**Background**

Moulders of thin-walled round lids want the printed label moulded in, so that no labelling line is needed afterwards. On many of their machines the guards and aisles leave no room at the side, so the labels must come in from above. We need a small top-entry in-mould labelling robot for a four-cavity lid mould. We expect to sell 40 a year, at a middle price. The maker is an ordinary machine builder with cutting, machining, sheet-metal, welding and assembly shops, and suppliers for castings, mouldings, gears, springs, coatings and automation parts.

**Goals**

- Place four flat labels, 115 mm across, in one stroke, each within 0.5 mm of its cavity's centre. They must stay there until the mould closes.
- Keep the mould open for labelling no longer than 2.5 s.
- Hold a label stack at least 100 mm high for each cavity, refilled by hand.
- Carry 3 kg, including the tool that holds the labels.

**Constraints**

- It stands on the fixed platen, on eight M16 holes: two rows, 95 and 165 mm behind the platen's mould face, at 350 and 560 mm across (EUROMAP 18 grid).
- The cavities are in the moving half, at 168 mm pitch both ways. Their common centre is 500 mm below the platen's top.
- Depending on the mould, the label seats stand 650 to 750 mm in front of the platen's face. The mould faces open at least 400 mm.
- Height above the platen: 1,900 mm at most, under the crane. Width across the platen: 850 mm at most, inside the guards.
- Mass: 200 kg at most. It is lifted on and off by crane.
- Supply: 220 V single phase and air at 6 bar.
- The press may close only when the robot reports itself clear (EUROMAP 67).

# The design

All heights are above the platen's top unless stated. "Forward" is away from the fixed platen.

**1. What the mould asks of the motion**

Labels must go from a store above the platen to seats 500 mm below it, facing forward. Each trip needs about 640 mm of lift, a short push into the cavities and a way to pick up the next set.

- Time: at 10 m/s², 640 mm takes 2 × √(0.64/10) = 0.51 s and peaks at 2.5 m/s.
- Moving mass: arm and wrist 13 kg, cage and placing cylinder 2 kg, tool up to 3 kg, so about 18 kg (estimated).

**2. One servo axis and a wrist, with the labels overhead**

A store beside the arm would need a second servo axis across the platen. Instead the wrist turns the four pads 90°, from facing the mould to facing up. There they stand exactly under four stacks and draw labels from below while the mould is shut.

This fixes the heights. The lowest pad edge hangs 363 mm below the pivot, so the pivot parks at 375 mm and leaves 12 mm over the platen. Turned up, the cup lips stand 198 mm above the pivot, which puts the trays at about 570 mm and sets the pedestal's height.

**3. A single arm that slides through a fixed head**

A telescopic arm would be lower, but needs a second set of rails and a second belt. The single arm tops out at 1,667 mm, under the 1,900 mm limit, so it stays single.

- The arm is a 40 x 80 aluminium profile, 1,190 mm long, with a size 15 rail on each narrow side. With the lower absorber fully pressed in, its top is still 9 mm above the upper carriages.
- Four carriages sit 290 mm apart in pockets of two 20 mm cheeks. Placing with 190 N at the full depth of 519 mm puts 190 × 1,109 / 290 = 727 N on the upper pair and 917 N on the lower. Each carriage is rated at 11.4 kN.
- Hoses and leads run down the hollow core.

**4. Belt drive, with the motor standing still**

A ball screw of 20 mm lead would have to turn at 7,500 rpm for 2.5 m/s. A 20 mm square steel rack a metre long adds 3.1 kg to the arm. An open T10 belt adds about 0.2 kg. It forms an omega round a 32-tooth pulley and two idlers.

- A 1.5 kW servo with a 5:1 gearbox moves the arm 64 mm a motor turn, or 3.2 m/s at 3,000 rpm.
- Force: 4.8 N m × 5 × 0.95 / 0.0509 m = 448 N, taken as 445 N rated, and 1,330 N peak.
- Need: 18 kg × 19.8 m/s² = 356 N, plus 170 N for the rotor (an estimated 17 kg seen at the belt). These 530 N are above the rating but far below the peak, and last only half of each trip.
- The weight puts 1.8 N m on the motor, and the brake holds 8 N m.
- Motor and gearbox in line are 375 mm long. The robot is then 751 mm wide, so no right-angle gearbox is needed.
- The belt is tensioned to 800 N. It passes on only the arm's 356 N in a normal cycle, which cannot slacken either span. The full peak against a blocked arm can, near the ends of travel, and so can a full-speed blow on an absorber. The belt may then jump a tooth, so the controls, still to be written, must home the arm afresh before it works on.

**5. Ending the travel**

At full speed, arm and rotor bring ½ × 35 kg × 3.2² = 179 J, and the motor's push and the weight add 37 J over the absorber's stroke: an estimated 215 J. A hydraulic absorber of 220 J stands at each end. Over 25 mm that is 8.6 kN on average.

- The lower stop's holder is let 4 mm into the far cheek, so a 68 x 4 mm step carries the blow at 32 MPa.
- With the head fully forward, the blow acts 420 mm ahead of the base plate's front edge: 8.6 × 420 / (155 × 4) = 5.8 kN on each rear M16 platen screw.

**6. Turning the wrist by air**

With the pads up, tool and cage weigh on the pivot with about 10 N m, or 20 N m when the lift accelerates at 10 m/s². A second servo would put its mass and cables on the arm.

- A 50 mm piston gives 1,060 N after losses on its full side, which turns the pads up. Its rod is a rack that turns a toothed sector of 21 mm pitch radius: 22.3 N m. A 40 mm piston would give 14.2 N m.
- A crank of the same stroke has a lever of only 16.5 mm at its ends, which gives 17.5 N m, and needs a swinging cylinder or a link. Rack and sector fit in a housing 50 mm wide, 56 at its top; only the rack's end comes out below, by 21 mm with the pads up.
- Air cushions brake the last 22° each way.
- Placing pushes back 229 mm below the pivot. A hardened stop screw 40.5 mm behind the pivot takes (190 × 229 + 990 × 21) / 40.5 = 1.6 kN, so the placing push stays off the teeth.

**7. Picking, placing and pinning a label**

- A bought twin-rod cylinder pushes the tool 40 mm at a regulated 190 N.
- Each pad has four 10 mm cups and yields 5 mm on a spring. A 0.5 mm restrictor in each vacuum line lets the other pads keep their labels when one is bare.
- A 20 kV generator charges the labels through a dissipative pad face, so they cling to the earthed mould. Pad bodies are PVC and their screws PEEK, to keep the charge in.
- Twelve lips on a 108 mm circle carry each stack. The 100 mm pad passes between them.
- The stacks are guided over 126 mm. Trays and stack plates shift ±2 mm to centre each stack on its pad.

**8. Matching the mould's thickness**

The whole head, magazine included, slides on the pedestal by a setting screw and is clamped by four M12 screws in slots. The slots lie 70 mm apart and give 40 mm of travel each, so a single set of four tapped holes in the top plate would leave out the label seats from 685 to 715 mm. A second set 35 mm further back closes this gap. Neighbouring ranges overlap by 5 mm. There the screws are moved over one at a time, so that the head, whose weight lies ahead of the pedestal, is never loose. Two dowels 291 mm apart run in grooves 0.05 mm wider than themselves, so the pads shift at most 0.15 mm sideways.

**9. Telling the press**

A flag on the arm leaves an inductive switch when the pads are 2 mm above the platen. Switch and encoder must agree before the mould may move. On a stop, check valves hold the wrist while the air is vented.

**Making, at 40 a year**

No piece earns a casting or moulding tool.

- Pedestal: S235 plate, laser-cut, with milled seating edges and screwed joints; the base plate is milled. A welded frame would need machining as a whole after welding.
- Deck, cheeks, wings and magazine frame: 6061 plate, laser-cut, then milled at seats, pockets and slots.
- Wrist, clamps and tool blocks: 6061, milled and anodised. The flip cylinder is hard anodised and polished.
- Spacers, pins, rods and shaft: turned from bar or tube.
- Rack and sector: 42CrMo4, the rack milled and the sector hobbed, with hardened teeth.
- Trays, flag and chain guide: laser-cut and bent.
- Bought: servo, gearbox, belt, rails, cable chain, valves, ejector, generator, absorbers, placing cylinder, cups, bearings and seals.

**Assembly and service**

1. Screw the pedestal together.
2. Build the head lying down: arm with rails, cheeks, idlers, deck, gearbox, motor and belt.
3. Stand the head on the pedestal and clamp it.
4. Build the wrist on the bench and screw it to the arm. Add cage, cylinder and tool.
5. Fit the magazine and centre each stack.
6. Fit chain, valves and lines.

The tensioner is on the arm's front, and the carriages' grease nipples look out through notches in the cheeks.

**Check against the brief**

- Four 115 mm labels at 168 mm pitch: met. Within 0.5 mm: missed at worst, as the stack guides are 116 mm wide: 0.5 + 0.15 = 0.65 mm, and more by the side play of wrist and pad stems. Before release the guides must be narrower than 115 + 2 × 0.35 = 115.7 mm by at least twice that play, which is to be measured; how narrow before labels jam has to be tested.
- Labels stay put until closing: to be tested.
- Mould open 2.5 s: 2 × 0.51 s of travel and about 0.6 s for placing give 1.6 s, to be tested.
- Stack of 100 mm: met, 126 mm guided. Refilling by hand: met, each stack is open at the top between its six pins.
- Payload 3 kg: met. With it the wrist needs 20 of its 22.3 N m, less if the lift starts gently with the pads up, and the lift 530 of its 1,330 N. The tool is estimated at 2.6 kg.
- Platen holes: met, eight M16 in rows 95 and 165 mm behind the face, at 350 and 560 mm across.
- Depth 500 mm: met, 519 mm before the absorber is touched.
- Label seat 650 to 750 mm: met. The front set of holes gives 645 to 685 and 715 to 755 mm, and the rear set 680 to 720 mm (715 − 35 and 755 − 35), which leaves no gap; the whole range is to be tried.
- Opening 400 mm: met. Arm and tool need 351 mm with the pads out.
- Height 1,900 mm: met, 1,667 mm. Width 850 mm: met, 751 mm.
- Mass 200 kg: about 175 kg estimated, to be weighed. For the crane, four M12 lifting eyes, rated 340 kg each, stand on the wings.
- Air at 6 bar: met, the wrist's 1,060 N is reckoned at 6 bar and placing takes 2 bar. The 220 V feeds a separate cabinet with servo amplifier and controls, which is not designed here: it must be designed before release, then tested.
- Clear signal: switch and encoder are provided; to be tested with the cabinet and the press.
- Cost: not costed. Whether it allows a middle price has to be worked out from quotes for 40 a year.

Trade-offs I accept:

- The arm bends about its thin side. With I near 250,000 mm⁴, 190 N at the pads would give about 190 × 1,090² × (1,090 + 290) / (3 × 70,000 × 250,000) = 5.9 mm. The stroke is therefore set so that the pads stay on their springs, which push back with 4 × 11 = 44 N at most and bend the arm by about 1.4 mm. That also tilts it by 1.8 mm a metre, which lowers the pads, 305 mm ahead of it, by about 0.5 mm. The lift's placing height must be set to make up for this, and the labels' places measured before release.
- The absorbers have little in hand for repeated full-speed blows, though they allow 340 J in an emergency. Only the single blow is accepted: 215 J is an estimate too near 220 J. The arm must be weighed and the rotor's inertia taken from its data sheet, and larger absorbers fitted if the sum then exceeds 220 J.

One hazard I do not accept: the brake holds the arm only through the belt, and if that parts, 18 kg drop on whoever reaches into the mould. Safe reach into the mould is therefore missed. Before release, a spring-applied clamp on one rail must hold the arm itself while a guard is open, and be tried with the belt off. Still to be worked out are how far its force must exceed the arm's 177 N, its seat in the cheek, and an air line that vents when a guard opens. The model does not yet have this clamp or the narrower stack guides, which are still 116 mm wide in it.

design.py (build123d, millimetres) builds the pieces and their assembly, and ends with product, the parts list, where each made piece names the folder of its shop programs. Its other words: bodies: what moves as one, the first standing still; joins: how the copies of a body hold; joints: a tree, each at 0 in the pose drawn; holds_by: the pair that keeps a setting, or hand, or load; stops: copies that meet at the end of a range; loops: pins that close a linkage; couples: gears, screws, belts and cables; followers: pushed along until they touch; springs: their two ends; cables: drawn only; order: each copy with the way it comes from, and how far; show: about six seconds of the product at work; stands: false if it is held, hung or bolted down; mounted: what a wall, door or bench holds; limp: a chain's hinge; hosted: borne by the machine named in part_of; edge: stands at a table's edge; part_of: the larger machine; in_place: wound, tied or threaded where it sits; carries: the load of its use; yearly: how many are made in a year; spec: the ratings, loads, sizes and flows of such a product; drives: what moves each axis; tools: tool points with their payload; unit: two parts of one bought reducer or screw. Part 1 of 4:

FILE: design.py
"""Top-entry in-mould labelling robot for a four-cavity lid mould.

x runs along the mould opening, y across the platen, z up from the tips of the platen screws; the arm's centre line is x = y = 0.
"""
import math
from typing import NamedTuple

from build123d import *


UP, DOWN, FRONT, BACK, FAR, NEAR = (0, 0, 1), (0, 0, -1), (1, 0, 0), (-1, 0, 0), (0, 1, 0), (0, -1, 0)
SIDES = (-1, 1)
ON, AHEAD = (Align.CENTER, Align.CENTER, Align.MIN), (Align.MIN, Align.CENTER, Align.MIN)
CUT = Mode.SUBTRACT


def facing(point, out):
    """A place whose z points along out."""
    return Location(Plane(point, x_dir=FAR if out[0] else FRONT, z_dir=out))


def seats(out, xs, ys, zs):
    """A grid of places that all face one way."""
    return [facing((x, y, z), out) for y in ys for x in xs for z in zs]


def both_sides(y, points):
    """Places that face outward at -y and then at +y, for each (x, z)."""
    return [facing((x, s * y, z), (0, s, 0)) for s in SIDES for x, z in points]


def pair(half, middle=0):
    return (middle - half, middle + half)


def bolt_circle(at, diameter, z):
    half = diameter / 2 * math.cos(math.pi / 4)
    return [at * seat for seat in seats(UP, pair(half), pair(half), [z])]


# Pedestal
PLATE = 20
PEDESTAL_X, PEDESTAL_W = -490, 244
BASE, FOOT, CORNER = (200, 600, 30), (200, 320, 25), 10
PLATEN_X, PLATEN_PITCH, PLATEN_Y, PLATEN_Z = -510, 70, (-280, -175, 175, 280), 30  # M16 on the 35 mm grid of EUROMAP 18
WALL_H, FLARE, FLARE_Z = 475, 100, (346, 430)
FOOT_Z = PLATEN_Z + BASE[2]
WALL_Z = FOOT_Z + FOOT[2]
WALL_Y = (PEDESTAL_W - PLATE) / 2
TOP_Z = WALL_Z + WALL_H
TOP, TOP_X = (342, PEDESTAL_W, PLATE), -461
BASE_WINDOW, TOP_WINDOW, DECK_WINDOW, DECK_WINDOW_X = (120, 240), (240, 124), (340, 72), -400
BAR_D, BAR_L = 20, PEDESTAL_W - 2 * PLATE
BARS = [(-567, 220), (-567, 355), (-567, 490), (-416, 220), (-416, 420)]
BASE_AT, FOOT_AT, TOP_AT = Pos(PEDESTAL_X, 0, PLATEN_Z), Pos(PEDESTAL_X, 0, FOOT_Z), Pos(TOP_X, 0, TOP_Z)
WALL_AT = [facing((PEDESTAL_X, s * WALL_Y + PLATE / 2, WALL_Z), NEAR) for s in SIDES]

# Deck, its setting screw and the lifting wings
DECK_Z = TOP_Z + PLATE
HEAD_Z = DECK_Z + PLATE
DECK_REAR, DECK_FRONT, DECK_FOOT_Y = -770, 97, 210
DECK_FORK = [(DECK_FRONT, 76.5), (-36, 76.5), (-36, 55), (-22, 55), (-22, 20), (-36, 20)]  # room for cheeks, arm and belt
SETTING, SLOT_W, SLOT_Y, SLOT_PITCH, SLOT_X, SLOTS = 40, 13, 90, 70, -657, 6
CLAMP_X = [SLOT_X + k * SLOT_PITCH - SETTING / 2 for k in (2, 5)]
DECK_GROOVE = (10.05, 11)  # width and depth of the grooves in which the top plate's dowels guide the deck
SETTING_Z, SETTING_X, SETTING_L = TOP_Z - 11, -760, 180
SETTING_BRACKET, NUT_BLOCK, NUT_BLOCK_Z = (120, 55, PLATE), (80, 44, 25), TOP_Z - 3
NUT_BLOCK_X = TOP_X - TOP[0] / 2 - NUT_BLOCK[2]
REAR_WING = [(-824, 113), (-849, 222), (-805, 222), (-728, 98), (-667, 98), (-659, 90)]
FRONT_WING = [(-245, 77), (-245, 172), (-193, 222), (28, 222), (40, 210), (40, 183), (-130, 128), (-130, 77)]
EYE_X, EYE_Y, EYE_D, EYE_WIRE, EYE_H, EYE_COLLAR = (-828, 20), 202, 54, 12, 53, 30  # DIN 582 M12
DECK_AT, WING_AT = Pos(0, 0, DECK_Z), Pos(0, 0, HEAD_Z)
SETTING_BRACKET_AT = facing((SETTING_X, 0, DECK_Z - SETTING_BRACKET[1] / 2), FRONT)
NUT_BLOCK_AT = facing((NUT_BLOCK_X, 0, NUT_BLOCK_Z), FRONT)

# Cheeks
CHEEK_IN, CHEEK_REAR, CHEEK_FRONT, CHEEK_TOP, CHEEK_KNEE, CHEEK_DROP, SLOPE = 56, -600, 28, 946, -174, -34, 35
CHEEK_OUT = CHEEK_IN + PLATE
CHEEK_RELIEF = CHEEK_DROP - 20  # the milled seating edge runs out here
CHEEK_AT = [facing((0, y, 0), NEAR) for y in (-CHEEK_IN, CHEEK_OUT)]
SLOPE_AT = Location((CHEEK_KNEE, 0, CHEEK_TOP), (0, -SLOPE, 0))
SPACER_PITCH, SPACER_FIRST, SPACER_INSET = 150, 13, 21
SPACERS = [(p.X, p.Z) for p in ((SLOPE_AT * Pos(-SPACER_FIRST - k * SPACER_PITCH, 0, -SPACER_INSET)).position for k in range(4))]
SPARE_HOLES = [(19, 804), (19, 819), (19, 834), (-509, 652), (-496, 666), (-312, 797)]
CABLE_HOLE, CABLE_HOLE_D = (-205, 730), 36

# Arm: slot 8 profile 40 x 80 between two size 15 rails with flanged carriages
ARM, ARM_Z = (40, 80, 1190), 450
ARM_X, ARM_Y, ARM_TOP = ARM[0] / 2, ARM[1] / 2, ARM_Z + ARM[2]
GROOVE_Y, LIP, CORE_D = 20, 4.5, 6.8
GROOVE = [(0, 4.1), (-LIP, 4.1), (-LIP, 10), (-7.5, 10), (-13, 4.5)]
SLOT_NUT = (1.2, -6.4)  # top of its rib and its underside, from under the lips
ARM_VOID = [(16.5, 7), (11, 7), (5, 13), (-5, 13), (-11, 7), (-16.5, 7)]
INLET, INLET_Z = (56, 12), 1367  # the lines' way into the arm
RAIL, RAIL_PITCH, RAIL_HOLES, RAIL_SINK = 15, 60, 20, 5.3
RAIL_Z = [ARM_Z + ARM[2] / 2 + (k - (RAIL_HOLES - 1) / 2) * RAIL_PITCH for k in range(RAIL_HOLES)]
NUT_BAR = (12, ARM[2] - 10, 5)
CARRIAGE, CARRIAGE_BLOCK, CARRIAGE_FLANGE, CARRIAGE_HOLES, CARRIAGE_Z = (47, 61.4, 24), (32, 39.4), 8.9, (38, 30), (620, 910)
CARRIAGE_SHIM = 0.5  # picked at assembly to suit the profile's width
POCKET, POCKET_R, POCKET_DEPTH = (47.2, 64), 6, ARM_Y + CARRIAGE[2] + CARRIAGE_SHIM - CHEEK_IN
NIPPLE, NIPPLE_Z, GREASE_WAY = (4, 5.3), 20, 12  # each carriage's grease nipple looks out through a notch in the cheek's edge
LIFT = (-690, 30)
ARM_AT = Pos(0, 0, ARM_Z)
RAIL_AT = both_sides(ARM_Y, [(0, ARM_Z + ARM[2] / 2)])
CARRIAGE_AT = [at * Rot(0, 0, turn) for at, turn in zip(both_sides(ARM_Y, [(0, z) for z in CARRIAGE_Z]), (180, 0, 0, 180))]
NUT_BAR_AT = [at * Pos(0, 0, -LIP - NUT_BAR[2]) for at in RAIL_AT]

# Lift drive: z of DRIVE_AT runs from the near cheek out along the servo
DRIVE_X, DRIVE_Z, GEAR_RATIO = -100, 765, 5
DRIVE_AT = facing((DRIVE_X, -CHEEK_OUT, DRIVE_Z), NEAR)
FRAME, PILOT_D, SERVO_CIRCLE = 130, 110, 145  # 130 frame servo flange
GEARBOX_PILOT, GEARBOX_CIRCLE = 130, 165  # IEC 60072 flange FF165
GEARBOX_SEAT = GEARBOX_PILOT + 0.05
GEARBOX_FLANGE, GEARBOX_L, ADAPTER_L = (136, 136, 12), 102, 30
ADAPTER_PILOT = (70, 4)  # centres the adapter, and with it the servo, on the gearbox
SERVO_FLANGE, SERVO_BODY, SERVO_L, ENCODER_D, ENCODER_L = 13, 124, 203, 87, 40
SERVO_SEAMS, SEAM = (150, 185), 0.8  # stator to brake housing, and brake housing to end bell
POWER_PLUG, ENCODER_PLUG = (0, 146, 130), (0, 90, 222)
SERVO_SHAFT, OUTPUT_D, KEY = 22, 32, (10, 8, 50)  # DIN 6885 key
ADAPTER_AT = DRIVE_AT * Pos(0, 0, GEARBOX_L)
SERVO_AT = ADAPTER_AT * Pos(0, 0, ADAPTER_L)
BELT_PITCH, BELT_W, BELT_T, BELT_TOOTH, PULLEY_TEETH, PULLEY_L = 10, 32, 2, (5.3, 2.5), 32, 60  # T10
PULLEY_R = PULLEY_TEETH * BELT_PITCH / (2 * math.pi)
PULLEY_AT = facing((DRIVE_X, 0, DRIVE_Z), FAR)
PULLEY_FACE = 37  # between the flanges
OUTPUT_END, END_WASHER = PULLEY_L / 2 - 1, (13.5, 44, 4)  # the pulley is drawn against the shoulder of the gearbox's shaft, which alone carries it
BEARINGS = {"6002": (15, 32, 9)}
PRESS = 0.02  # seats of pressed outer rings and dowels are bored or reamed so much under size
IDLER_D, IDLER_W, SLEEVE_D, SLEEVE_BORE = 75, 40, 19, 15.25
IDLERS = [(-63.8, z) for z in pair(90, DRIVE_Z)]  # the belt's tension presses it on them, which is drawn as 0.2 of overlap
IDLER_AT = [facing((x, 0, z), FAR) for x, z in IDLERS]

# Belt saddle, tensioner and foot clamp
# The belt's faced teeth slide over the greased saddle as it is tensioned to 800 N: 45 Hz in its upper span with the lift at 0
SADDLE, SADDLE_R = (44, 100, 22), 12
BELT_X = SADDLE[0] / 2 + BELT_TOOTH[1] + BELT_T / 2
SLIDER, SLIDER_Z, SLIDER_BLOCK, SLIDER_BED = (80, 100, 20), 1552, 27, 9
TOP_CLAMP, TOP_CLAMP_Z, TOP_TEETH = (80, 56, 8), 1572, 6
ANCHOR, ANCHOR_Z = (80, 28, 20), 1466
FOOT_RACK, FOOT_CLAMP, FOOT_CLAMP_EARS, FOOT_CLAMP_Z, FOOT_TEETH = (80, 84, 4.5), (104, 90, 8), (116, 20), ARM_Z + 45, 8
TOOTH_GAP = 5.5  # square gaps for the belt's teeth
BELT_BED, BELT_NIP = 36, 0.2  # the foot clamp seats on lands beside the belt, and nips the belt's back so much
FOOT_LAND, FOOT_GAP_ENDS = FOOT_RACK[2] + BELT_T - BELT_NIP, (-FOOT_RACK[0] / 2, GROOVE_Y + 5)  # the far land stays whole for the dowels
SADDLE_AT = Pos(0, 0, ARM_TOP)
SLIDER_AT, ANCHOR_AT = facing((ARM_X, 0, SLIDER_Z), FRONT), facing((ARM_X, 0, ANCHOR_Z), FRONT)
TOP_CLAMP_AT = facing((ARM_X + SLIDER_BED + BELT_T, 0, TOP_CLAMP_Z), FRONT)
FOOT_RACK_AT = facing((-ARM_X, 0, FOOT_CLAMP_Z), BACK)
FOOT_CLAMP_AT = FOOT_RACK_AT * Pos(0, 0, FOOT_LAND)

# End stops of the lift: arm, rotor and the servo's push bring 215 J at full speed
ABSORBER_D, ABSORBER_PITCH, ABSORBER_L, ABSORBER_ROD, ABSORBER_STROKE, ABSORBER_NUT = 25, 1.5, 110, 8, 25, (30, 8)
ABSORBER_X, ABSORBER_Y, ABSORBER_PISTON = -40, 38, (16, -26, -20)
STOP_BLOCK, STOP_LUG, STOP_TUNNEL = (58, 50, 15), (20, 26), 8  # the block bridges the belt; its lug and the foot clamp's meet the absorbers
ABSORBER_HOLDER, ABSORBER_HOLDER_X, ABSORBER_HOLDER_Z, ABSORBER_HOLDER_SINK = (68, 38, 40), -56, 800, 4
STOP_BLOCK_Z = ARM_TOP - 1 - STOP_BLOCK[1] / 2
STOP_BLOCK_AT = facing((-ARM_X, 0, STOP_BLOCK_Z), BACK)
ABSORBER_HOLDER_AT = Pos(ABSORBER_HOLDER_X, CHEEK_IN + ABSORBER_HOLDER_SINK - ABSORBER_HOLDER[1] / 2, ABSORBER_HOLDER_Z)
ABSORBER_AT = [facing((ABSORBER_X, ABSORBER_Y, z), way) for z, way in ((STOP_BLOCK_Z - STOP_BLOCK[1] / 2 + LIFT[0], UP), (FOOT_CLAMP_Z + FOOT_CLAMP[1] / 2 + LIFT[1], DOWN))]
ABSORBER_NUT_AT = [facing((ABSORBER_X, ABSORBER_Y, z), way) for z, way in ((ABSORBER_HOLDER_Z, DOWN), (HEAD_Z, UP))]

# Cable chain, its bracket on the arm and its guide on the far cheek
SHEET, BEND_R = 3, 4
LINK_PITCH, LINK_W, LINK_H, LINKS, LINK_TURN, LINK_PIN = 35, 100, 32, 21, 42, 8
CHAIN_X, CHAIN_Y, CHAIN_R, CHAIN_FIXED_Z, CHAIN_MOVING_Z = -18, 135, 50, 1016, 1510
CHAIN_SCREW_Y, CHAIN_SCREW_Z = 38, 24
BRACKET_X, BRACKET_T, BRACKET_Z, STANDOFF_D, STANDOFF_BORE = CHAIN_X + CHAIN_R + LINK_H / 2, 5, 1310, 14, 8.5
BRACKET = [(-40, 0), (200, 0), (200, 250), (92, 250), (92, 172), (42, 122), (-40, 122)]
BRACKET_WINDOW = [(55, 28), (95, 28), (95, 127), (82, 127), (55, 100)]
GUIDE_X, GUIDE_Z, GUIDE_H, GUIDE_W, GUIDE_SHELF, GUIDE_FOOT = CHAIN_X - CHAIN_R - LINK_H / 2, 820, 438, 102, 123, (110, 50)
BRACKET_AT = facing((BRACKET_X, 0, BRACKET_Z), FRONT)
GUIDE_AT = Location(Plane((GUIDE_X, CHEEK_OUT + SHEET + BEND_R, GUIDE_Z), x_dir=UP, z_dir=BACK))
# A flange: middle of its root (x, y), heading, width, straight length, 1 up or -1 down
GUIDE_FLANGES = [((GUIDE_H, GUIDE_W / 2), 0, GUIDE_W, GUIDE_SHELF, 1), ((GUIDE_FOOT[0] / 2, 0), -90, *GUIDE_FOOT, 1)]

# Arm-clear switch and its flag
CLEAR = -10  # the flag leaves the switch at this lift, while the hanging pads are still 2 above the platen
SWITCH_X, SWITCH_Z, SWITCH_BRACKET_T = 62, 810, 4
FLAG, FLAG_Y, FLAG_VANE = (32, 120), -18, 48
FLAG_Z = SWITCH_Z - CLEAR - FLAG[1] / 2
FLAG_AT = facing((ARM_X, FLAG_Y, FLAG_Z), FRONT)
FLAG_FLANGES = [((-FLAG[0] / 2, 0), 180, FLAG[1], FLAG_VANE, 1)]
SWITCH_BRACKET = [(-51, -63), (-10, -63), (-10, -23), (16, -23), (16, 13), (-16, 13), (-16, -11), (-51, -11)]
SWITCH_HOLES_Z = (759, 789)
SWITCH_HOLES = [*[(-19, z - SWITCH_Z) for z in SWITCH_HOLES_Z], (0, 0)]
SWITCH_AT = facing((SWITCH_X, -CHEEK_OUT, SWITCH_Z), NEAR)
SENSOR_L, SENSOR_GAP = 50, 1.2  # the steel flag passes within the switch's assured range (IEC 60947-5-2), and the arm's aluminium parts beyond it
SENSOR_AT = facing((SWITCH_X, FLAG_Y - FLAG[0] / 2 - BEND_R - SHEET - SENSOR_GAP, SWITCH_Z), NEAR)

# Air and electric units
VALVE_PLATE, VALVE_BANK, EJECTOR = (100, 2 * CHEEK_OUT, SHEET), (90, 54, 72), (64, 20, 30)
CONNECTOR_BOX, GENERATOR, DUMP_VALVE, UNIT_EAR = (120, 80, 60), (110, 70, 45), (50, 60, 36), 16
VALVE_PLATE_AT = SLOPE_AT * Pos(-158, 0, 0)
VALVE_AT = VALVE_PLATE_AT * Pos(0, -7, SHEET)
EJECTOR_AT = SLOPE_AT * Pos(-70, CHEEK_IN + PLATE / 2, 0)
CONNECTOR_BOX_AT, GENERATOR_AT, DUMP_VALVE_AT = [facing((x, CHEEK_OUT, z), FAR) for x, z in ((-230, CABLE_HOLE[1]), (-435, 705), (-352, 765))]  # a key reaches the deck's clamp screws under them

# Magazine
PITCH = 168  # of the mould's cavities, both ways
MAGAZINE, MAGAZINE_BAR = (398, 550, PLATE), 20
MAGAZINE_X, MAGAZINE_Z = DECK_FRONT + MAGAZINE[0] / 2, HEAD_Z - SHEET - PLATE
MAGAZINE_JOINT_Z = DECK_Z + 9
STACK, STACK_BORE, STACK_HOLES, TRIM = (160, 160, PLATE), 116, (120, 136), 4
PIN_D, PIN_L, PIN_POINT, PIN_CIRCLE, PINS, STUD_L = 12, 120, 14, 128, 6, 12
TRAY_Y, TRAY_HOLES, TAB_W, TAB_X, SIDE_TAB_X = (-82, 94), (378, 120), 32, 187, 100
CLINCH_HOLE = 8.7  # for M6 self-clinching nuts
LIP_COUNT, LIP_W, LIP_CIRCLE = 12, 6, 108  # the lips carry the lowest label
TRAY_FLANGES = [((s * TAB_X, 0), 90 - 90 * s, TAB_W, 16, 1) for s in SIDES] + [((x, TRAY_Y[1]), 90, TAB_W, 20, -1) for x in pair(SIDE_TAB_X)]
MAGAZINE_AT = Pos(MAGAZINE_X, 0, MAGAZINE_Z)
TRAY_AT = [Location((MAGAZINE_X, s * PITCH / 2, HEAD_Z - SHEET), (0, 0, 90 - 90 * s)) for s in SIDES]
STACK_AT = seats(UP, pair(PITCH / 2, MAGAZINE_X), pair(PITCH / 2), [HEAD_Z])
PIN_RING = [Rot(0, 0, 30 + 360 / PINS * k) * Pos(PIN_CIRCLE / 2, 0, PLATE) for k in range(PINS)]

# Wrist: an air piston whose rod is a rack, and a toothed sector on the pivot
PIVOT_X, PIVOT_Z, FLIP = 67, 405, 90
HOUSING, HOUSING_X, HOUSING_Z, HOUSING_NOSE = (50, 50, 163), 57, PIVOT_Z - 23, 8
HOUSING_TOP, HOUSING_FRONT = HOUSING_Z + HOUSING[2], HOUSING_X + HOUSING[0] / 2
BARREL_W, BARREL_L, RIB_W, RIB_R = 56, 71, 20, 6  # the housing's wider top, and the rib down its back that carries the stop
CYLINDER_D, CYLINDER_L, CAP_T, CAP_SPIGOT, CAP_SEAL_SEAT = 50, 56, 16, 4, (53.8, 1.2)
CYLINDER_BORE = CYLINDER_D + 0.03  # its hard anodising brings it to size
# A spear on each side of the piston shuts the port's room for the last 22 degrees, and the air behind it bleeds past a needle
SPEAR, CUSHION_SEAL, PORT_ROOM, PORT_DEPTH = (25, 11), (33, 5), (28, 13), 9
NEEDLE_X, NEEDLE_SEAT, BLEED_D, BLEED_Y = -11, 13, 2, 17.5
GLAND_D, GLAND_L, ROD_BUSH_L = 24, 4, 20
MODULE, SECTOR_TEETH, SECTOR_W, SECTOR_HUB, BACKLASH = 1.5, 28, 12, (22, 15.6), 0.08
SECTOR_GAPS = (6, 11, 16)  # the tooth gaps at its first edge, its middle and its last edge
SECTOR_R = MODULE * SECTOR_TEETH / 2
STROKE = SECTOR_R * math.radians(FLIP)
SECTOR_ROOM, SECTOR_ROOM_R = (16, 48), 5.5
RACK_D, RACK_X, RACK_Z, RACK_L, RACK_FLAT, RACK_GAPS = 20, 48.5, PIVOT_Z - 11, 130, 54, range(-2, 8)
RACK_PITCH_X = PIVOT_X - SECTOR_R - RACK_X
SEAL_LEAD, RACK_LEAD, GLAND_LEAD, CYLINDER_LEAD = 18, 3, 1.2, 1.6  # angle and lengths of the O-rings' lead-ins, ISO 3601-2; their edges are polished round
SEAL_SLOPE = math.tan(math.radians(SEAL_LEAD))
RACK_GUIDE_L = HOUSING[2] - CYLINDER_L - PORT_ROOM[1] - ROD_BUSH_L - GLAND_L
PISTON_L, PISTON_GAP, PLAY = 16, 0.2, 0.05
BAND_GROOVE, PISTON_GROOVE = (47, 4, 8), (45, 10, 14)  # root diameter, from, to
SHAFT_D, CROSS_PIN, SPRING_PIN = 15, (5, 24), (5, 24)
SHAFT_PLAY = 0.03  # the phosphated shaft is f7, for ISO 3547 wrapped bushes
PIVOT_BUSH = (17, 12, 23, 1)  # outside, length, flange, flange thickness
SHAFT_KNOB = [(18, 11), (24, 12), (19, 16)]
YOKE, YOKE_X, YOKE_Z, EAR_R, EAR_LEAD = (70, 70, 10), 76, PIVOT_Z - 35, 12, 1
TONGUE_R, TONGUE_BLEND = 9, 11  # the yoke's tongue under the rib
EAR_IN = HOUSING[1] / 2 + PIVOT_BUSH[3] + PLAY
EAR_Y = (EAR_IN + YOKE[1] / 2) / 2
MOUNT_T, MOUNT_H, GEAR_COVER, GEAR_COVER_Z = 12, 58, (20, 47, 4), PIVOT_Z + 9.5
# Two hardened stop screws in the yoke meet hardened buttons in the housing: one with the pads to the mould, 1.6 kN while placing, and one with the pads up
STOP_SCREW_L, STOP_LEVERS, STOP_Y = 20, (40.5, 36), 15
BUTTON, BUTTON_SHANK, BUTTON_PROUD = (10, 6), (6, 9), 1  # DIN 6321 A
MAGNET = (30, 40, 3)  # bore, outside, thickness: a ring, which the switches see however the piston is turned
MAGNET_GROOVE = (MAGNET[0] - 0.5, MAGNET[1] + 0.5, MAGNET[2])
REED_Y, REED_REACH, REED_BEYOND = 10, 8, 3  # a reed switch senses so far from its screw, and so far beyond the stroke's end
REED_Z = pair(STROKE / 2 + REED_BEYOND, RACK_Z + RACK_L + (MAGNET[2] - STROKE) / 2 + REED_REACH)
HOUSING_AT, MOUNT_AT, RACK_GUIDE_AT = Pos(HOUSING_X, 0, HOUSING_Z), Pos(RACK_X, 0, HOUSING_TOP), Pos(RACK_X, 0, HOUSING_Z)
RACK_AT, PISTON_AT = Pos(RACK_X, 0, RACK_Z), Pos(RACK_X, 0, RACK_Z + RACK_L)
PIVOT_AT, YOKE_AT = facing((PIVOT_X, 0, PIVOT_Z), NEAR), Pos(YOKE_X, 0, YOKE_Z)
PIVOT_BUSH_AT = both_sides(HOUSING[1] / 2, [(PIVOT_X, PIVOT_Z)])
GEAR_COVER_AT = facing((HOUSING_FRONT, 0, GEAR_COVER_Z), FRONT)
GLAND_AT = RACK_GUIDE_AT * Pos(0, 0, RACK_GUIDE_L)
CYLINDER_ENDS = [facing((RACK_X, 0, HOUSING_TOP - depth), way) for depth, way in ((CAP_SPIGOT, DOWN), (CYLINDER_L, UP))]
STOP_SCREW_AT = [Pos(PIVOT_X - STOP_LEVERS[0], 0, HOUSING_Z), Pos(PIVOT_X + STOP_LEVERS[1], STOP_Y, PIVOT_Z + PIVOT_X - HOUSING_FRONT - BUTTON_PROUD)]
BUTTON_AT = [facing((PIVOT_X - STOP_LEVERS[0], 0, HOUSING_Z), DOWN), facing((HOUSING_FRONT + BUTTON_PROUD, STOP_Y, PIVOT_Z + STOP_LEVERS[1]), FRONT)]
CROSS_PIN_AT = facing((PIVOT_X - CROSS_PIN[1] / 2, 0, PIVOT_Z), FRONT)
SPRING_PIN_AT = seats(FRONT, [PIVOT_X - SPRING_PIN[1] / 2], pair(EAR_Y), [PIVOT_Z])

# Cage and placing cylinder
CAGE_H, CAGE_T, CAGE_REAR, CAGE_BLOCK = 120, 6, 36, (87, 64, 14)
CAGE_SIDE, CAGE_SIDE_WINDOW, CAGE_FRONT, CAGE_FRONT_WINDOW = 77, (52, 80), 58, (38, 76)
CAGE_Z, CAGE_X = YOKE_Z - CAGE_H, CAGE_REAR + CAGE_SIDE / 2
CAGE_SCREW_Z = pair((CAGE_H - CAGE_BLOCK[2]) / 2, CAGE_Z + CAGE_H / 2)
CAGE_HEAD_AT, CAGE_FOOT_AT = [Pos(CAGE_REAR + CAGE_BLOCK[0] / 2, 0, z) for z in (YOKE_Z - CAGE_BLOCK[2], CAGE_Z)]
CAGE_SIDE_AT = both_sides(CAGE_BLOCK[1] / 2, [(CAGE_X, CAGE_Z + CAGE_H / 2)])
CAGE_FRONT_AT = facing((CAGE_REAR + CAGE_BLOCK[0], 0, CAGE_Z + CAGE_H / 2), FRONT)
PLACER, PLACER_X, PLACER_PLATE, PLACER_BORE, PLACER_ROD, PLACER_RODS_Y, PLACE = (76, 30, 114), 12, (74, 28, 12), 25, 12, 17, 40
PLACER_Z = CAGE_Z - PLACER[1] / 2
PLACER_AT = facing((PLACER_X, 0, PLACER_Z), FRONT)

# Tool
TOOL_X, TOOL_Z, SPINE_T, SPINE_WAIST = 140, 176, 14, 15
SPINE = [(30, -74), (30, -56), (SPINE_WAIST, -56), (SPINE_WAIST, 39), (30, 39), (30, 116)]
GALLERY_D, GALLERY_L, GALLERY_PORTS = 8.5, 82, (148, 163, 178)  # vacuum gallery
ROD_D, CROSS_ROD_L, CROSS_ROD_X, UPRIGHT_L, UPRIGHT_X, UPRIGHT_Z, ROD_OFFSET = 14, 302, 195, 192, 174, 100, 20
ROD_BORE = 10
ROD_SEAT, UPRIGHT_SEAT = 14.03, 14.1  # the anodised tubes slide in their anodised seats, the upright one through three blocks in line
CROSS_ROD_Z = pair(PITCH / 2 - ROD_OFFSET, TOOL_Z)
ROD_BLOCK, ROD_BLOCK_Z, ROD_BLOCK_HOLES, CROSS_BLOCK = (32, 60, 18), 283, (20, 26), (54, 34, 22)
HOLDER, HOLDER_TOP, SLIT = (20, 22, 53), 13, 2
HOLDER_BOSS, HOLDER_ENDS = 16, (-19, 26)  # a boss on each side spreads the stem's bushes
STEM_D, STEM_X, STEM_STUD, YIELD = 10, 175, 12, 5
STEM_L = CROSS_ROD_X + HOLDER_ENDS[1] + YIELD - STEM_X
DOG, KEYWAY_FLOOR = (3.5, 2.5), 2.8  # the stem screw's dog point runs in a keyway
KEYWAY_Z = (CROSS_ROD_X - STEM_X, CROSS_ROD_X - STEM_X + YIELD + 0.5)
BUSH = (12, 10)  # outside, length
SPRING_D, SPRING_WIRE, SPRING_COILS, SPRING_FREE = 19, 1.2, 5, 31
PAD_D, PAD_HUB, PAD_BACK_T, PAD_BODY_T, PAD_FACE_T = 100, (20, 12), 8, 9, 8
CUP_CIRCLE, CUP_HOLE, CUP_H, PAD_SCREW_CIRCLE = 70, 12.5, 10, 32
CHANNEL, PAD_SEALS, SEAL_GROOVE = (6, 2), (56, 80), (2.8, 1.7)  # ring channel between two O-rings
ELECTRODE_D, ELECTRODE_SEAT, ELECTRODE_T, ELECTRODE_R = 12, 13, 0.3, 20  # a small foil, midway between two cups, feeds the dissipative face
RIM_R = 46  # rim screws close the seals
CHARGE_PLUG = (8, 12, 16)  # thread, diameter and length of its boot
PAD_X = STEM_X + STEM_L + PAD_HUB[1]
SPRING_X = CROSS_ROD_X + HOLDER[0] / 2
SPRING_L = STEM_X + STEM_L - SPRING_X
CUP_SEAT = PAD_BACK_T + PAD_BODY_T
SPINE_AT = facing((TOOL_X, 0, TOOL_Z), FRONT)
SPINE_FRONT, GALLERY_X = TOOL_X + SPINE_T, TOOL_X + SPINE_T / 2
ROD_BLOCK_AT = Pos(SPINE_FRONT + ROD_BLOCK[0] / 2, 0, ROD_BLOCK_Z)
CROSS_BLOCK_AT = [Pos(SPINE_FRONT + CROSS_BLOCK[0] / 2, 0, z) for z in CROSS_ROD_Z]
PADS = [(s * PITCH / 2, TOOL_Z + t * PITCH / 2) for s, t in ((-1, -1), (1, -1), (1, 1), (-1, 1))]
PAD_AT = [facing((PAD_X, y, z), FRONT) * Rot(0, 0, 90 * k) for k, (y, z) in enumerate(PADS)]  # each port looks to the tool's middle
HOLDER_AT = [Location((CROSS_ROD_X, y, z), (0 if z > TOOL_Z else 180, 0, 0)) for y, z in PADS]
STEM_AT = [at * facing((STEM_X - CROSS_ROD_X, 0, 0), FRONT) for at in HOLDER_AT]
ELECTRODE_AT = Rot(0, 0, 45) * Pos(ELECTRODE_R, 0)
CUP_RING = [Rot(0, 0, 90 * k) * Pos(CUP_CIRCLE / 2, 0, 0) for k in range(4)]

# Screws. Those on the pulley and on all that rides on the arm go in with threadlocker, and the gallery plug with thread sealant.
# By thread: pitch, clearance hole, counterbore, ISO 4762 head, its key, hexagon across flats
METRIC = {3: (0.5, 3.4, 6.5, 5.5, 2.5, 5.5), 4: (0.7, 4.5, 7.5, 7, 3, 7), 5: (0.8, 5.5, 9.5, 8.5, 4, 8), 6: (1, 6.6, 11, 10, 5, 10),
          8: (1.25, 9, 14.5, 13, 6, 13), 10: (1.5, 11, 17.5, 16, 8, 16), 12: (1.75, 13.5, 19.5, 18, 10, 18), 16: (2, 17.5, 26, 24, 14, 24)}
HEX_HEAD = {6: 4, 12: 7.5}  # ISO 4017 head heights
RELIEF = {6: (4.6, 2), 8: (6.3, 2.5)}  # behind a turned thread: diameter, width
WASHER = {6: (6.4, 12, 1.6), 12: (13, 24, 2.5)}  # ISO 7089
COUNTERSINK = 2.24  # ISO 10642 head, in diameters


class Screws(NamedTuple):
    """One group of screws: grip is the way from under the head to where the thread is entered."""
    d: int
    length: float
    grip: float
    seats: list
    norm: str = "ISO4762"
    washer: bool = False


def on_washers(d, length, grip, faces):
    return Screws(d, length, grip + WASHER[d][2], [at * Pos(0, 0, WASHER[d][2]) for at in faces], washer=True)


REED_AT = seats(FRONT, [HOUSING_FRONT], [REED_Y], REED_Z) + [at * Rot(0, 0, 90) for at in seats(DOWN, (22, 62), [-31], [CAGE_Z - PLACER[1]])]
SPLITTER, SPLITTER_PITCH, SENSOR_PLUG = (24, 80, 18), 20, (10, 14)  # four angled M8 plugs
DISTRIBUTOR, DISTRIBUTOR_Y, DISTRIBUTOR_FLANGE, OUTLET_Z = (40, 80, 22), 25, (19, 4), 24  # its screws stand outside the potting
SPLITTER_AT, DISTRIBUTOR_AT = facing((HOUSING_FRONT - SPLITTER[0] / 2, BARREL_W / 2, 504), FAR), facing((TOOL_X, DISTRIBUTOR_Y, TOOL_Z), BACK)
SCREWS = {
    "Platen screw": Screws(16, 60, BASE[2], seats(UP, pair(PLATEN_PITCH / 2, PLATEN_X), PLATEN_Y, [FOOT_Z])),
    "Foot screw": Screws(16, 50, FOOT[2], seats(UP, pair(75, PEDESTAL_X), pair(141), [WALL_Z])),
    "Wall screw": Screws(8, 35, 16, seats(DOWN, (PEDESTAL_X, *pair(75, PEDESTAL_X)), pair(WALL_Y), [WALL_Z - 16])),
    "Top plate screw": Screws(8, 30, 11, seats(UP, (-570, -440, -310), pair(WALL_Y), [TOP_Z + 11])),
    "Bar screw": Screws(8, 30, 11, both_sides(BAR_L / 2 + 11, BARS)),
    "Nut block screw": Screws(8, 40, NUT_BLOCK[2], seats(BACK, [NUT_BLOCK_X], pair(25), [TOP_Z + PLATE / 2])),
    "Deck clamp screw": on_washers(12, 40, PLATE, seats(UP, CLAMP_X, pair(SLOT_Y), [HEAD_Z])),
    "Setting screw": Screws(12, SETTING_L, PLATE, seats(BACK, [SETTING_X], [0], [SETTING_Z]), "ISO4017"),
    "Setting bracket screw": Screws(8, 30, 11, seats(UP, [SETTING_X + PLATE / 2], pair(40), [DECK_Z + 11])),
    "Wing screw": Screws(12, 25, 8, seats(UP, [-722], (-70, 0, 70), [HEAD_Z + 8]) + seats(UP, (-222, -155), pair(95), [HEAD_Z + 8])),
    "Eye screw": on_washers(12, 35, PLATE, seats(DOWN, EYE_X, pair(EYE_Y), [HEAD_Z])),
    "Cheek screw": Screws(8, 30, 11, seats(DOWN, range(-570, -69, 125), pair(CHEEK_IN + PLATE / 2), [HEAD_Z - 11])),
    "Spacer screw": Screws(8, 30, 11, both_sides(CHEEK_IN + 11, SPACERS)),
    "Axle screw": Screws(8, 30, 11, both_sides(CHEEK_IN + 11, IDLERS)),
    "Carriage screw": Screws(5, 16, 7, both_sides(ARM_Y + CARRIAGE[2] + 7, [(x, z) for c in CARRIAGE_Z for z in pair(CARRIAGE_HOLES[1] / 2, c) for x in pair(CARRIAGE_HOLES[0] / 2)])),
    "Rail screw": Screws(4, 20, RAIL - RAIL_SINK + LIP, both_sides(ARM_Y + RAIL - RAIL_SINK, [(0, z) for z in RAIL_Z])),
    "Gearbox screw": Screws(10, 30, GEARBOX_FLANGE[2], bolt_circle(DRIVE_AT, GEARBOX_CIRCLE, GEARBOX_FLANGE[2])),
    "Adapter screw": Screws(6, 30, 16, bolt_circle(ADAPTER_AT, 85, 16)),
    "Servo screw": Screws(8, 30, SERVO_FLANGE, bolt_circle(SERVO_AT, SERVO_CIRCLE, SERVO_FLANGE)),
    "Draw screw": Screws(12, 30, END_WASHER[2] + 1, [PULLEY_AT * Pos(0, 0, PULLEY_L / 2 + END_WASHER[2])]),
    "Absorber holder screw": Screws(8, 25, 11 - ABSORBER_HOLDER_SINK, seats(FAR, (-80, -62), [CHEEK_IN + 11], pair(11, ABSORBER_HOLDER_Z + ABSORBER_HOLDER[2] / 2))),
    "Stop block screw": Screws(6, 25, STOP_BLOCK[2], seats(BACK, [-ARM_X - STOP_BLOCK[2]], pair(GROOVE_Y), pair(14, STOP_BLOCK_Z))),
    "Saddle screw": Screws(8, 30, 13, seats(UP, [0], pair(GROOVE_Y), [ARM_TOP + 13])),
    "Top clamp screw": Screws(5, 14, 3.5 + BELT_T, [TOP_CLAMP_AT * at for at in seats(UP, pair(29), pair(15), [3.5])]),
    "Tensioner screw": Screws(8, 30, ANCHOR[2], seats(FRONT, [ARM_X + ANCHOR[2]], pair(GROOVE_Y), (ANCHOR_Z, SLIDER_Z - 37))),
    "Tension screw": Screws(6, 60, 50, seats(DOWN, [ARM_X + ANCHOR[2] / 2], pair(31), [ANCHOR_Z - ANCHOR[1] / 2])),
    "Foot clamp screw": Screws(6, 25, 14.5, [FOOT_CLAMP_AT * at for at in seats(UP, pair(GROOVE_Y), pair(30), [FOOT_CLAMP[2]])]),
    "Bracket screw": Screws(8, 45, BRACKET_T, seats(FRONT, [BRACKET_X + BRACKET_T], pair(GROOVE_Y), (BRACKET_Z + 11, BRACKET_Z + 110))),
    "Guide screw": Screws(6, 16, SHEET, seats(FAR, (-130, -108), [CHEEK_OUT + SHEET], pair(40, GUIDE_Z + GUIDE_FOOT[0] / 2))),
    "Fixed end screw": Screws(5, 10, SHEET, seats(BACK, [GUIDE_X - SHEET], pair(CHAIN_SCREW_Y, CHAIN_Y), [CHAIN_FIXED_Z - CHAIN_SCREW_Z])),
    "Moving end screw": Screws(5, 12, BRACKET_T, seats(FRONT, [BRACKET_X + BRACKET_T], pair(CHAIN_SCREW_Y - 6, CHAIN_Y), [CHAIN_MOVING_Z - CHAIN_SCREW_Z]), "ISO10642"),
    "Flag screw": Screws(6, 12, SHEET, seats(FRONT, [ARM_X + SHEET], [-GROOVE_Y], pair(35, FLAG_Z))),
    "Switch bracket screw": Screws(6, 16, SWITCH_BRACKET_T, seats(NEAR, [19], [-CHEEK_OUT - SWITCH_BRACKET_T], SWITCH_HOLES_Z)),
    "Valve plate screw": Screws(5, 12, SHEET, [VALVE_PLATE_AT * at for at in seats(UP, pair(42), pair(CHEEK_IN + PLATE / 2), [SHEET])]),
    "Valve screw": Screws(4, 10, SHEET, [VALVE_AT * at for at in seats(DOWN, pair(30), [0], [-SHEET])]),
    "Ejector screw": Screws(4, 30, 20, [EJECTOR_AT * at for at in seats(UP, (-26, 8), [0], [20])]),
    "Unit screw": Screws(5, 16, 4, [at * Pos(x, 0, 4) for at, size in ((CONNECTOR_BOX_AT, CONNECTOR_BOX), (GENERATOR_AT, GENERATOR), (DUMP_VALVE_AT, DUMP_VALVE))
                                    for x in pair((size[0] + UNIT_EAR) / 2)]),
    "Magazine screw": Screws(8, 35, MAGAZINE_BAR, seats(BACK, [DECK_FRONT - MAGAZINE_BAR], (-182, -132, 132, 182), [MAGAZINE_JOINT_Z])),
    "Tray screw": on_washers(6, 16, SHEET, [tray * at for tray in TRAY_AT for at in seats(UP, pair(TRAY_HOLES[0] / 2), pair(TRAY_HOLES[1] / 2), [SHEET])]),
    "Stack screw": on_washers(6, 30, PLATE, [stack * at for stack in STACK_AT for at in seats(UP, pair(STACK_HOLES[0] / 2), pair(STACK_HOLES[1] / 2), [PLATE])]),
    "Stack adjuster": Screws(6, 40, 0, [facing((MAGAZINE_X + s * (PITCH / 2 + STACK[0] / 2 + 40), y, HEAD_Z + 12), (s, 0, 0)) for s in SIDES for y in pair(PITCH / 2)], "ISO4017"),
    "Tray adjuster": Screws(6, 80, 0, [facing((x, s * (PITCH / 2 + TRAY_Y[1] + BEND_R + SHEET + HEX_HEAD[6]), MAGAZINE_Z + PLATE / 2 - 1), (0, -s, 0)) for s in SIDES for x in pair(SIDE_TAB_X, MAGAZINE_X)], "ISO4017"),
    "Mount screw": on_washers(6, 25, MOUNT_T, seats(FRONT, [ARM_X + MOUNT_T], pair(GROOVE_Y), pair(12, HOUSING_TOP + (CAP_T + MOUNT_H) / 2))),
    "Housing screw": Screws(5, 70, 62, seats(DOWN, [RACK_X - 22], pair(22), [HOUSING_TOP - 62])),
    "Cap screw": Screws(5, 20, 10, seats(UP, [HOUSING_FRONT - 8], pair(21), [HOUSING_TOP + 10])),
    "Piston screw": Screws(8, 35, 18, [PISTON_AT * Pos(0, 0, 18)]),
    "Gear cover screw": Screws(3, 10, GEAR_COVER[2], seats(FRONT, [HOUSING_FRONT + GEAR_COVER[2]], pair(5), [PIVOT_Z + 28]), "ISO10642"),
    "Yoke screw": Screws(6, 16, 7, seats(DOWN, pair(10, 74), pair(12), [YOKE_Z - 7])),
    "Cage side screw": Screws(4, 16, CAGE_T, both_sides(CAGE_BLOCK[1] / 2 + CAGE_T, [(x, z) for x in pair(19, CAGE_X) for z in CAGE_SCREW_Z]), "ISO10642"),
    "Cage front screw": Screws(4, 16, CAGE_T, seats(FRONT, [CAGE_REAR + CAGE_BLOCK[0] + CAGE_T], pair(15), CAGE_SCREW_Z), "ISO10642"),
    "Cylinder screw": Screws(6, 20, 7, seats(UP, (CAGE_X, *pair(28, CAGE_X)), [0], [CAGE_Z + 7])),
    "Reed switch screw": Screws(3, 12, 6, [at * Pos(0, 0, 6) for at in REED_AT]),
    "Splitter screw": Screws(3, 25, SPLITTER[2], [SPLITTER_AT * Pos(0, y, SPLITTER[2]) for y in pair(SPLITTER_PITCH)]),
    "Distributor screw": Screws(4, 12, DISTRIBUTOR_FLANGE[1], seats(BACK, [TOOL_X - DISTRIBUTOR_FLANGE[1]], [-9], pair(36, TOOL_Z))),
    "Tool screw": Screws(6, 25, SPINE_T, seats(FRONT, [SPINE_FRONT], pair(24), pair(7, PLACER_Z))),
    "Rod block screw": Screws(5, 45, ROD_BLOCK[0], seats(FRONT, [SPINE_FRONT + ROD_BLOCK[0]], pair(22), [ROD_BLOCK_Z])),
    "Cross block screw": Screws(5, 20, 8.5, seats(BACK, [SPINE_FRONT - 8.5], pair(11), CROSS_ROD_Z)),
    "Cross rod set screw": Screws(5, 6, 0, seats(FRONT, [CROSS_ROD_X + ROD_D / 2 + 6], [0], CROSS_ROD_Z), "ISO4026"),
    "Upright set screw": Screws(5, 10, 0, seats(FAR, [UPRIGHT_X], [ROD_D / 2 + 10], CROSS_ROD_Z), "ISO4026"),
    "Gallery plug": Screws(10, 10, 0, [facing((GALLERY_X, 0, TOOL_Z + SPINE[0][1]), DOWN)], "ISO4026"),
    "Holder screw": Screws(4, 16, 7, [at * facing((HOLDER[0] / 2 - 4, 0, -33), FRONT) for at in HOLDER_AT]),
    "Stem screw": Screws(5, 8, 0, [at * facing((0, -HOLDER[1] / 2, 0), NEAR) for at in HOLDER_AT]),
    "Pad screw": Screws(4, 20, 12, [at * Pos(x, 0, PAD_BACK_T + 12) for at in PAD_AT for x in pair(PAD_SCREW_CIRCLE / 2)]),
    "Rim screw": Screws(3, 16, PAD_BACK_T, [at * Rot(0, 0, 90 * k) * facing((RIM_R, 0, 0), DOWN) for at in PAD_AT for k in range(4)]),
}
TAB_GAP = PITCH / 2 + STACK[0] / 2 + SCREWS["Stack adjuster"].length - TAB_X - BEND_R - SHEET  # from an adjuster's head to its tab
CLINCH_AT = [at * facing((0, 0, -depth - SHEET), DOWN) for name, depth in (("Stack screw", SCREWS["Stack screw"].grip), ("Stack adjuster", TAB_GAP)) for at in SCREWS[name].seats]
ADJUSTER_NUT_AT = [at * Pos(0, 0, -TAB_GAP) for at in SCREWS["Stack adjuster"].seats] + [
    at * Pos(0, 0, abs(at.position.Y) - MAGAZINE[1] / 2 + MAGAZINE_BAR) for at in SCREWS["Tray adjuster"].seats]
# One dowel of a pair locates in a reamed hole, and the other clocks in a blind slot that points at it
DOWEL_TRAVEL, DOWEL_PLAY, DOWEL_END = 2, 0.03, 1  # the room along the slot, across it and past the dowel's end
DOWEL_SEAT_D = 28  # in the magazine's edge the slot is sunk with a keyseat cutter
CHEEK_DOWELS = Screws(8, 24, 12, seats(DOWN, (-507, -132), pair(CHEEK_IN + PLATE / 2), [HEAD_Z - 12]), "ISO2338")
TOOL_DOWELS = Screws(6, 16, 8, seats(FRONT, [TOOL_X + 8], pair(6), [PLACER_Z - 8]), "ISO2338")
GUIDE_DOWELS = Screws(10, 30, PLATE, seats(DOWN, (-606, -315), [46], [TOP_Z]), "ISO8734")
MAGAZINE_DOWELS = Screws(8, 24, 16, seats(BACK, [DECK_FRONT - 16], pair(160), [MAGAZINE_JOINT_Z]), "ISO2338")
MAGAZINE_SLOT = (MAGAZINE_AT.inverse() * MAGAZINE_DOWELS.seats[1] * Pos(0, 0, DOWEL_SEAT_D / 2 - MAGAZINE_DOWELS.length - DOWEL_END)).position
ARM_DOWELS = Screws(6, 24, 17, seats(BACK, [-ARM_X - 17], [ARM_Y - 5], (*pair(30, FOOT_CLAMP_Z), *pair(14, STOP_BLOCK_Z))), "ISO8734")  # they take the belt's pull and the stops' blow
ARM_DOWEL_PLAY = 0.1  # they are shear pins and locate nothing: each piece is pushed up against its pair before it is screwed tight
MOUNT_DOWELS = Screws(5, 10, 3.5, seats(BACK, [ARM_X - 3.5], [0], pair(23, HOUSING_TOP + MOUNT_H / 2)), "ISO2338")
CAP_DOWELS = Screws(4, 10, 5, seats(UP, [HOUSING_FRONT - 4.5], [-11], [HOUSING_TOP + 5]), "ISO2338")
RACK_GUIDE_DOWELS = Screws(4, 16, 1.5, seats(FRONT, [RACK_X - GLAND_D / 2 + 1.5], [0], [PIVOT_Z + 10]), "ISO2338")  # clocks the guide and holds it along the bore
YOKE_DOWELS = Screws(5, 16, 8, seats(DOWN, pair(27, YOKE_X), [-STOP_Y], [YOKE_Z - 8]), "ISO2338")
PLACER_DOWELS = Screws(5, 16, 10, seats(UP, [108], pair(26), [CAGE_Z + 10]), "ISO2338")

# M5 ports for 4 mm push-in fittings
FITTING_H, FITTING_BORE, RESTRICTOR = 16.7, 2.5, 0.5  # a pad without a label draws only 2 l/min through its restrictor
FLIP_PORTS = seats(FAR, [RACK_X], [BARREL_W / 2], [(end * Pos(0, 0, -PORT_DEPTH)).position.Z for end in CYLINDER_ENDS])
NEEDLE_AT = [port * Pos(NEEDLE_X, 0) for port in FLIP_PORTS]
PLACER_PORTS = seats(FAR, (22, 100), [PLACER[0] / 2], [PLACER_Z])
SPINE_PORTS = both_sides(SPINE_WAIST, [(GALLERY_X, z) for z in GALLERY_PORTS])
GALLERY_INLET, SPARE_PORT = SPINE_PORTS.pop(4), SPINE_PORTS.pop(1)  # the spare one is plugged
PAD_PORT = Rot(0, 0, 45) * facing((CUP_CIRCLE / 2, 0, 0), DOWN)
PAD_PORTS = [at * PAD_PORT for at in PAD_AT]


# Features that many pieces share; each works on the part that is being built

def disc(d, z0, z1, mode=Mode.ADD):
    with Locations((0, 0, z0)):
        Cylinder(d / 2, z1 - z0, align=ON, mode=mode)


def block(w, h, z0, z1, mode=Mode.ADD):
    with Locations((0, 0, z0)):
        Box(w, h, z1 - z0, align=ON, mode=mode)


def lead_in(d, z, size=0.5):
    """Chamfer at the upper mouth of a bore."""
    with Locations((0, 0, z - size)):
        Cone(d / 2, d / 2 + size, size, align=ON, mode=CUT)


def seal_lead_in(d, z, length):
    """Slim cone at the upper mouth of a bore that an O-ring enters."""
    with Locations((0, 0, z - length)):
        Cone(d / 2, d / 2 + length * SEAL_SLOPE, length, align=ON, mode=CUT)


def outline(points, radius=0, plane=Plane.XY):
    with BuildSketch(plane) as sketch:
        area = sum(a[0] * b[1] - b[0] * a[1] for a, b in zip(points, [*points[1:], points[0]]))
        Polygon(*(points if area > 0 else points[::-1]), align=None)
        if radius:
            fillet(sketch.vertices(), radius)
    return sketch.sketch


def mirrored(half):
    return [*half, *[(x, -y) for x, y in reversed(half)]]


def octagon(w, h, corner, z=0):
    with BuildSketch(Plane.XY.offset(z)) as sketch:
        Rectangle(w, h)
        chamfer(sketch.vertices(), corner)
    return sketch.sketch

def seam(w, h, z):
    """The joint line round a housing."""
    with BuildSketch(Plane.XY.offset(z)) as line:
        Rectangle(w, h)
        Rectangle(w - 2 * SEAM, h - 2 * SEAM, mode=CUT)
    extrude(line.sketch, amount=-SEAM, mode=CUT)


def turned(profile):
    """Revolves a closed profile of (diameter, z) about z."""
    revolve(outline([(d / 2, z) for d, z in profile], plane=Plane.XZ), Axis.Z)


def within(at, places):
    """Places of the product as a piece that stands at `at` sees them."""
    return Locations(*[at.inverse() * place for place in places])


def clearance(at, *names):
    """Clearance holes for groups of screws, counterbored or countersunk where the head lies below the face."""
    for screws in (SCREWS[name] for name in names):
        _, hole, sink, *_ = METRIC[screws.d]
        with within(at, screws.seats):
            disc(hole, -screws.grip, 0, CUT)
            if screws.norm == "ISO10642":
                lead_in(hole, 0, (COUNTERSINK * screws.d - hole) / 2)
            else:
                disc(sink, 0, screws.d + 2, CUT)


def tapped(at, *names, beyond=None):
    """Tapped holes for groups of screws, 3.5 pitches deeper than their tips unless told."""
    for screws in (SCREWS[name] for name in names):
        with within(at, screws.seats):
            disc(screws.d, -screws.length - (beyond or math.ceil(7 * METRIC[screws.d][0]) / 2), -screws.grip, CUT)


def dowelled(at, dowels, beyond=4, tight=0, through=PLATE):
    with within(at, dowels.seats):
        disc(dowels.d - tight, -dowels.length - beyond, through - dowels.grip, CUT)


def hole_and_slot(at, dowels, hole=0, slot=1, **sizes):
    """For a pair of dowels, in the piece that takes their grip."""
    dowelled(at, dowels._replace(seats=[dowels.seats[hole]]), **sizes)
    other, seat = (at.inverse() * dowels.seats[k] for k in (hole, slot))
    with BuildSketch(Plane(seat.position, other.position - seat.position, seat.z_axis.direction).offset(DOWEL_END)) as floor:
        SlotCenterToCenter(DOWEL_TRAVEL, dowels.d + DOWEL_PLAY)
    extrude(floor.sketch, amount=-dowels.grip - DOWEL_END, mode=CUT)


def flanges(rows):
    """Square flanges on a sheet that lies on z = 0."""
    for (x, y), heading, width, length, way in rows:
        root = Location((x, y, SHEET / 2), (0, 0, heading)) * Rot(90 * way, 0, 0) * Pos(0, BEND_R + SHEET / 2, 0)
        with BuildSketch(Plane(root)) as section:
            Circle(BEND_R + SHEET)
            Circle(BEND_R, mode=CUT)
            Rectangle(BEND_R + SHEET, BEND_R + SHEET, align=(Align.MIN, Align.MAX), mode=Mode.INTERSECT)
            with Locations((BEND_R, 0)):
                Rectangle(SHEET, length, align=Align.MIN)
        extrude(section.sketch, amount=width / 2, both=True)


def round_bar(d, length, thread=0, bore=0):
    """A bar with chamfered ends: plain, tapped at both ends, or drilled through."""
    with BuildPart() as bar:
        disc(d, 0, length)
        chamfer(bar.edges().filter_by(GeomType.CIRCLE), 0.5)
        if thread:
            disc(thread, 0, 3 * thread, CUT)
            disc(thread, length - 3 * thread, length, CUT)
        if bore:
            disc(bore, 0, length, CUT)
    return bar.part


def stud(d, length):
    """Profile of a stud with its relief, from its tip to the shoulder on z = 0."""
    neck, width = RELIEF[d]
    return [(0, -length), (d - 1.6, -length), (d, 0.8 - length), (d, -width), (neck, -width), (neck, 0)]


# Pedestal

def make_base_plate():
    with BuildPart() as plate:
        with BuildSketch():
            add(octagon(*BASE[:2], CORNER))
            RectangleRounded(*BASE_WINDOW, PLATE, mode=CUT)
        extrude(amount=BASE[2])
        clearance(BASE_AT, "Platen screw")
        tapped(BASE_AT, "Foot screw")
    return plate.part


def make_foot_plate():
    with BuildPart() as plate:
        extrude(octagon(*FOOT[:2], CORNER), amount=FOOT[2])
        clearance(FOOT_AT, "Foot screw", "Wall screw")
    return plate.part


def make_near_wall():
    half = FOOT[0] / 2
    with BuildPart() as wall:
        extrude(outline([(-half, 0), (half, 0), (half, FLARE_Z[0]), (half + FLARE, FLARE_Z[1]), (half + FLARE, WALL_H), (-half, WALL_H)]), amount=PLATE)
        clearance(WALL_AT[0], "Bar screw")
        tapped(WALL_AT[0], "Wall screw", "Top plate screw")
    return wall.part


def make_far_wall():
    with BuildPart() as wall:
        add(make_near_wall())
        mirror(about=Plane.XY.offset(PLATE / 2), mode=Mode.REPLACE)
    return wall.part


def make_pedestal_bar():
    return round_bar(BAR_D, BAR_L, thread=8)


def make_top_plate():
    with BuildPart() as plate:
        with BuildSketch():
            add(octagon(*TOP[:2], 2))
            RectangleRounded(*TOP_WINDOW, PLATE, mode=CUT)
        extrude(amount=PLATE)
        clearance(TOP_AT, "Top plate screw")
        tapped(TOP_AT, "Deck clamp screw", "Nut block screw")
        tapped(Pos(SLOT_PITCH / 2, 0, 0) * TOP_AT, "Deck clamp screw")  # a second set, half a slot pitch further back, closes the gap between the slots
        dowelled(TOP_AT, GUIDE_DOWELS, tight=PRESS)
    return plate.part


def make_nut_block():
    with BuildPart() as nut:
        Box(*NUT_BLOCK, align=ON)
        clearance(NUT_BLOCK_AT, "Nut block screw")
        tapped(NUT_BLOCK_AT, "Setting screw")
    return nut.part


# Head

def make_deck():
    side, heel = PEDESTAL_W / 2, DECK_FRONT - MAGAZINE_BAR
    with BuildPart() as deck:
        extrude(outline(mirrored([(DECK_REAR, side - 4), (DECK_REAR + 4, side), (heel, side), (heel, DECK_FOOT_Y), (DECK_FRONT, DECK_FOOT_Y), *DECK_FORK])), amount=PLATE)
        with BuildSketch():
            with Locations(*[(SLOT_X + k * SLOT_PITCH, y) for k in range(SLOTS) for y in pair(SLOT_Y)]):
                SlotCenterToCenter(SETTING - SLOT_W + SCREWS["Deck clamp screw"].d, SLOT_W)
            with Locations((DECK_WINDOW_X, 0)):
                RectangleRounded(*DECK_WINDOW, PLATE)
        extrude(amount=PLATE, mode=CUT)
        with BuildSketch():  # the grooves also serve with the head set one slot further forward
            with Locations(*[(seat.position.X + (SETTING - SLOT_PITCH) / 2, seat.position.Y) for seat in GUIDE_DOWELS.seats]):
                SlotCenterToCenter(SETTING + SLOT_PITCH + 2, DECK_GROOVE[0])
        extrude(amount=DECK_GROOVE[1], mode=CUT)
        clearance(DECK_AT, "Cheek screw", "Setting bracket screw", "Magazine screw")
        tapped(DECK_AT, "Wing screw")
        for rear in (0, 2):
            hole_and_slot(DECK_AT, CHEEK_DOWELS, hole=rear + 1, slot=rear)
        dowelled(DECK_AT, MAGAZINE_DOWELS, tight=PRESS)
        with Locations((ABSORBER_X, ABSORBER_Y)):
            disc(ABSORBER_D, 0, PLATE, CUT)
    return deck.part


def make_setting_bracket():
    with BuildPart() as bracket:
        Box(*SETTING_BRACKET, align=ON)
        chamfer(bracket.edges().filter_by(Axis.Z).group_by(Axis.Y)[0], CORNER)
        clearance(SETTING_BRACKET_AT, "Setting screw")
        tapped(SETTING_BRACKET_AT, "Setting bracket screw")
    return bracket.part


def make_rear_wing():
    with BuildPart() as wing:
        extrude(outline(mirrored(REAR_WING)), amount=PLATE)
        fillet([e for e in wing.edges().filter_by(Axis.Z) if round(e.center().X) in (REAR_WING[0][0], REAR_WING[3][0])], 30)
        clearance(WING_AT, "Wing screw", "Eye screw")
    return wing.part


def make_far_wing():
    with BuildPart() as wing:
        extrude(outline(FRONT_WING), amount=PLATE)
        clearance(WING_AT, "Wing screw", "Eye screw")
    return wing.part


def make_near_wing():
    with BuildPart() as wing:
        add(make_far_wing())
        mirror(about=Plane.XZ, mode=Mode.REPLACE)
    return wing.part


def cheek(side):
    """What the near (0) and the far (1) cheek have in common."""
    at = CHEEK_AT[side]
    tail = CHEEK_TOP - (CHEEK_KNEE - CHEEK_REAR) * math.tan(math.radians(SLOPE))
    with BuildPart() as plate:
        extrude(outline([(CHEEK_REAR, HEAD_Z), (CHEEK_RELIEF, HEAD_Z), (CHEEK_RELIEF + 1, HEAD_Z + 1), (CHEEK_DROP, HEAD_Z + 1), (CHEEK_DROP, DECK_Z),
                         (CHEEK_FRONT, DECK_Z), (CHEEK_FRONT, CHEEK_TOP - 4), (CHEEK_FRONT - 4, CHEEK_TOP), (CHEEK_KNEE, CHEEK_TOP), (CHEEK_REAR, tail)]), amount=PLATE)
        fillet([e for e in plate.edges().filter_by(Axis.Z) if e.center().X < CHEEK_DROP - 1 and e.center().Y > HEAD_Z + PLATE], PLATE)
        with BuildSketch(Plane.XY.offset(side * PLATE)):
            with Locations(*[(0, z) for z in CARRIAGE_Z]):
                RectangleRounded(*POCKET, POCKET_R)
            with Locations((0, DECK_Z), (0, CHEEK_TOP)):
                Rectangle(GREASE_WAY, POCKET[1])
        extrude(amount=POCKET_DEPTH, both=True, mode=CUT)
        with Locations(CABLE_HOLE):
            disc(CABLE_HOLE_D, 0, PLATE, CUT)
        clearance(at, "Spacer screw", "Axle screw", "Carriage screw")
        tapped(at, "Cheek screw", "Valve plate screw")
        dowelled(at, CHEEK_DOWELS, tight=PRESS)
    return plate.part
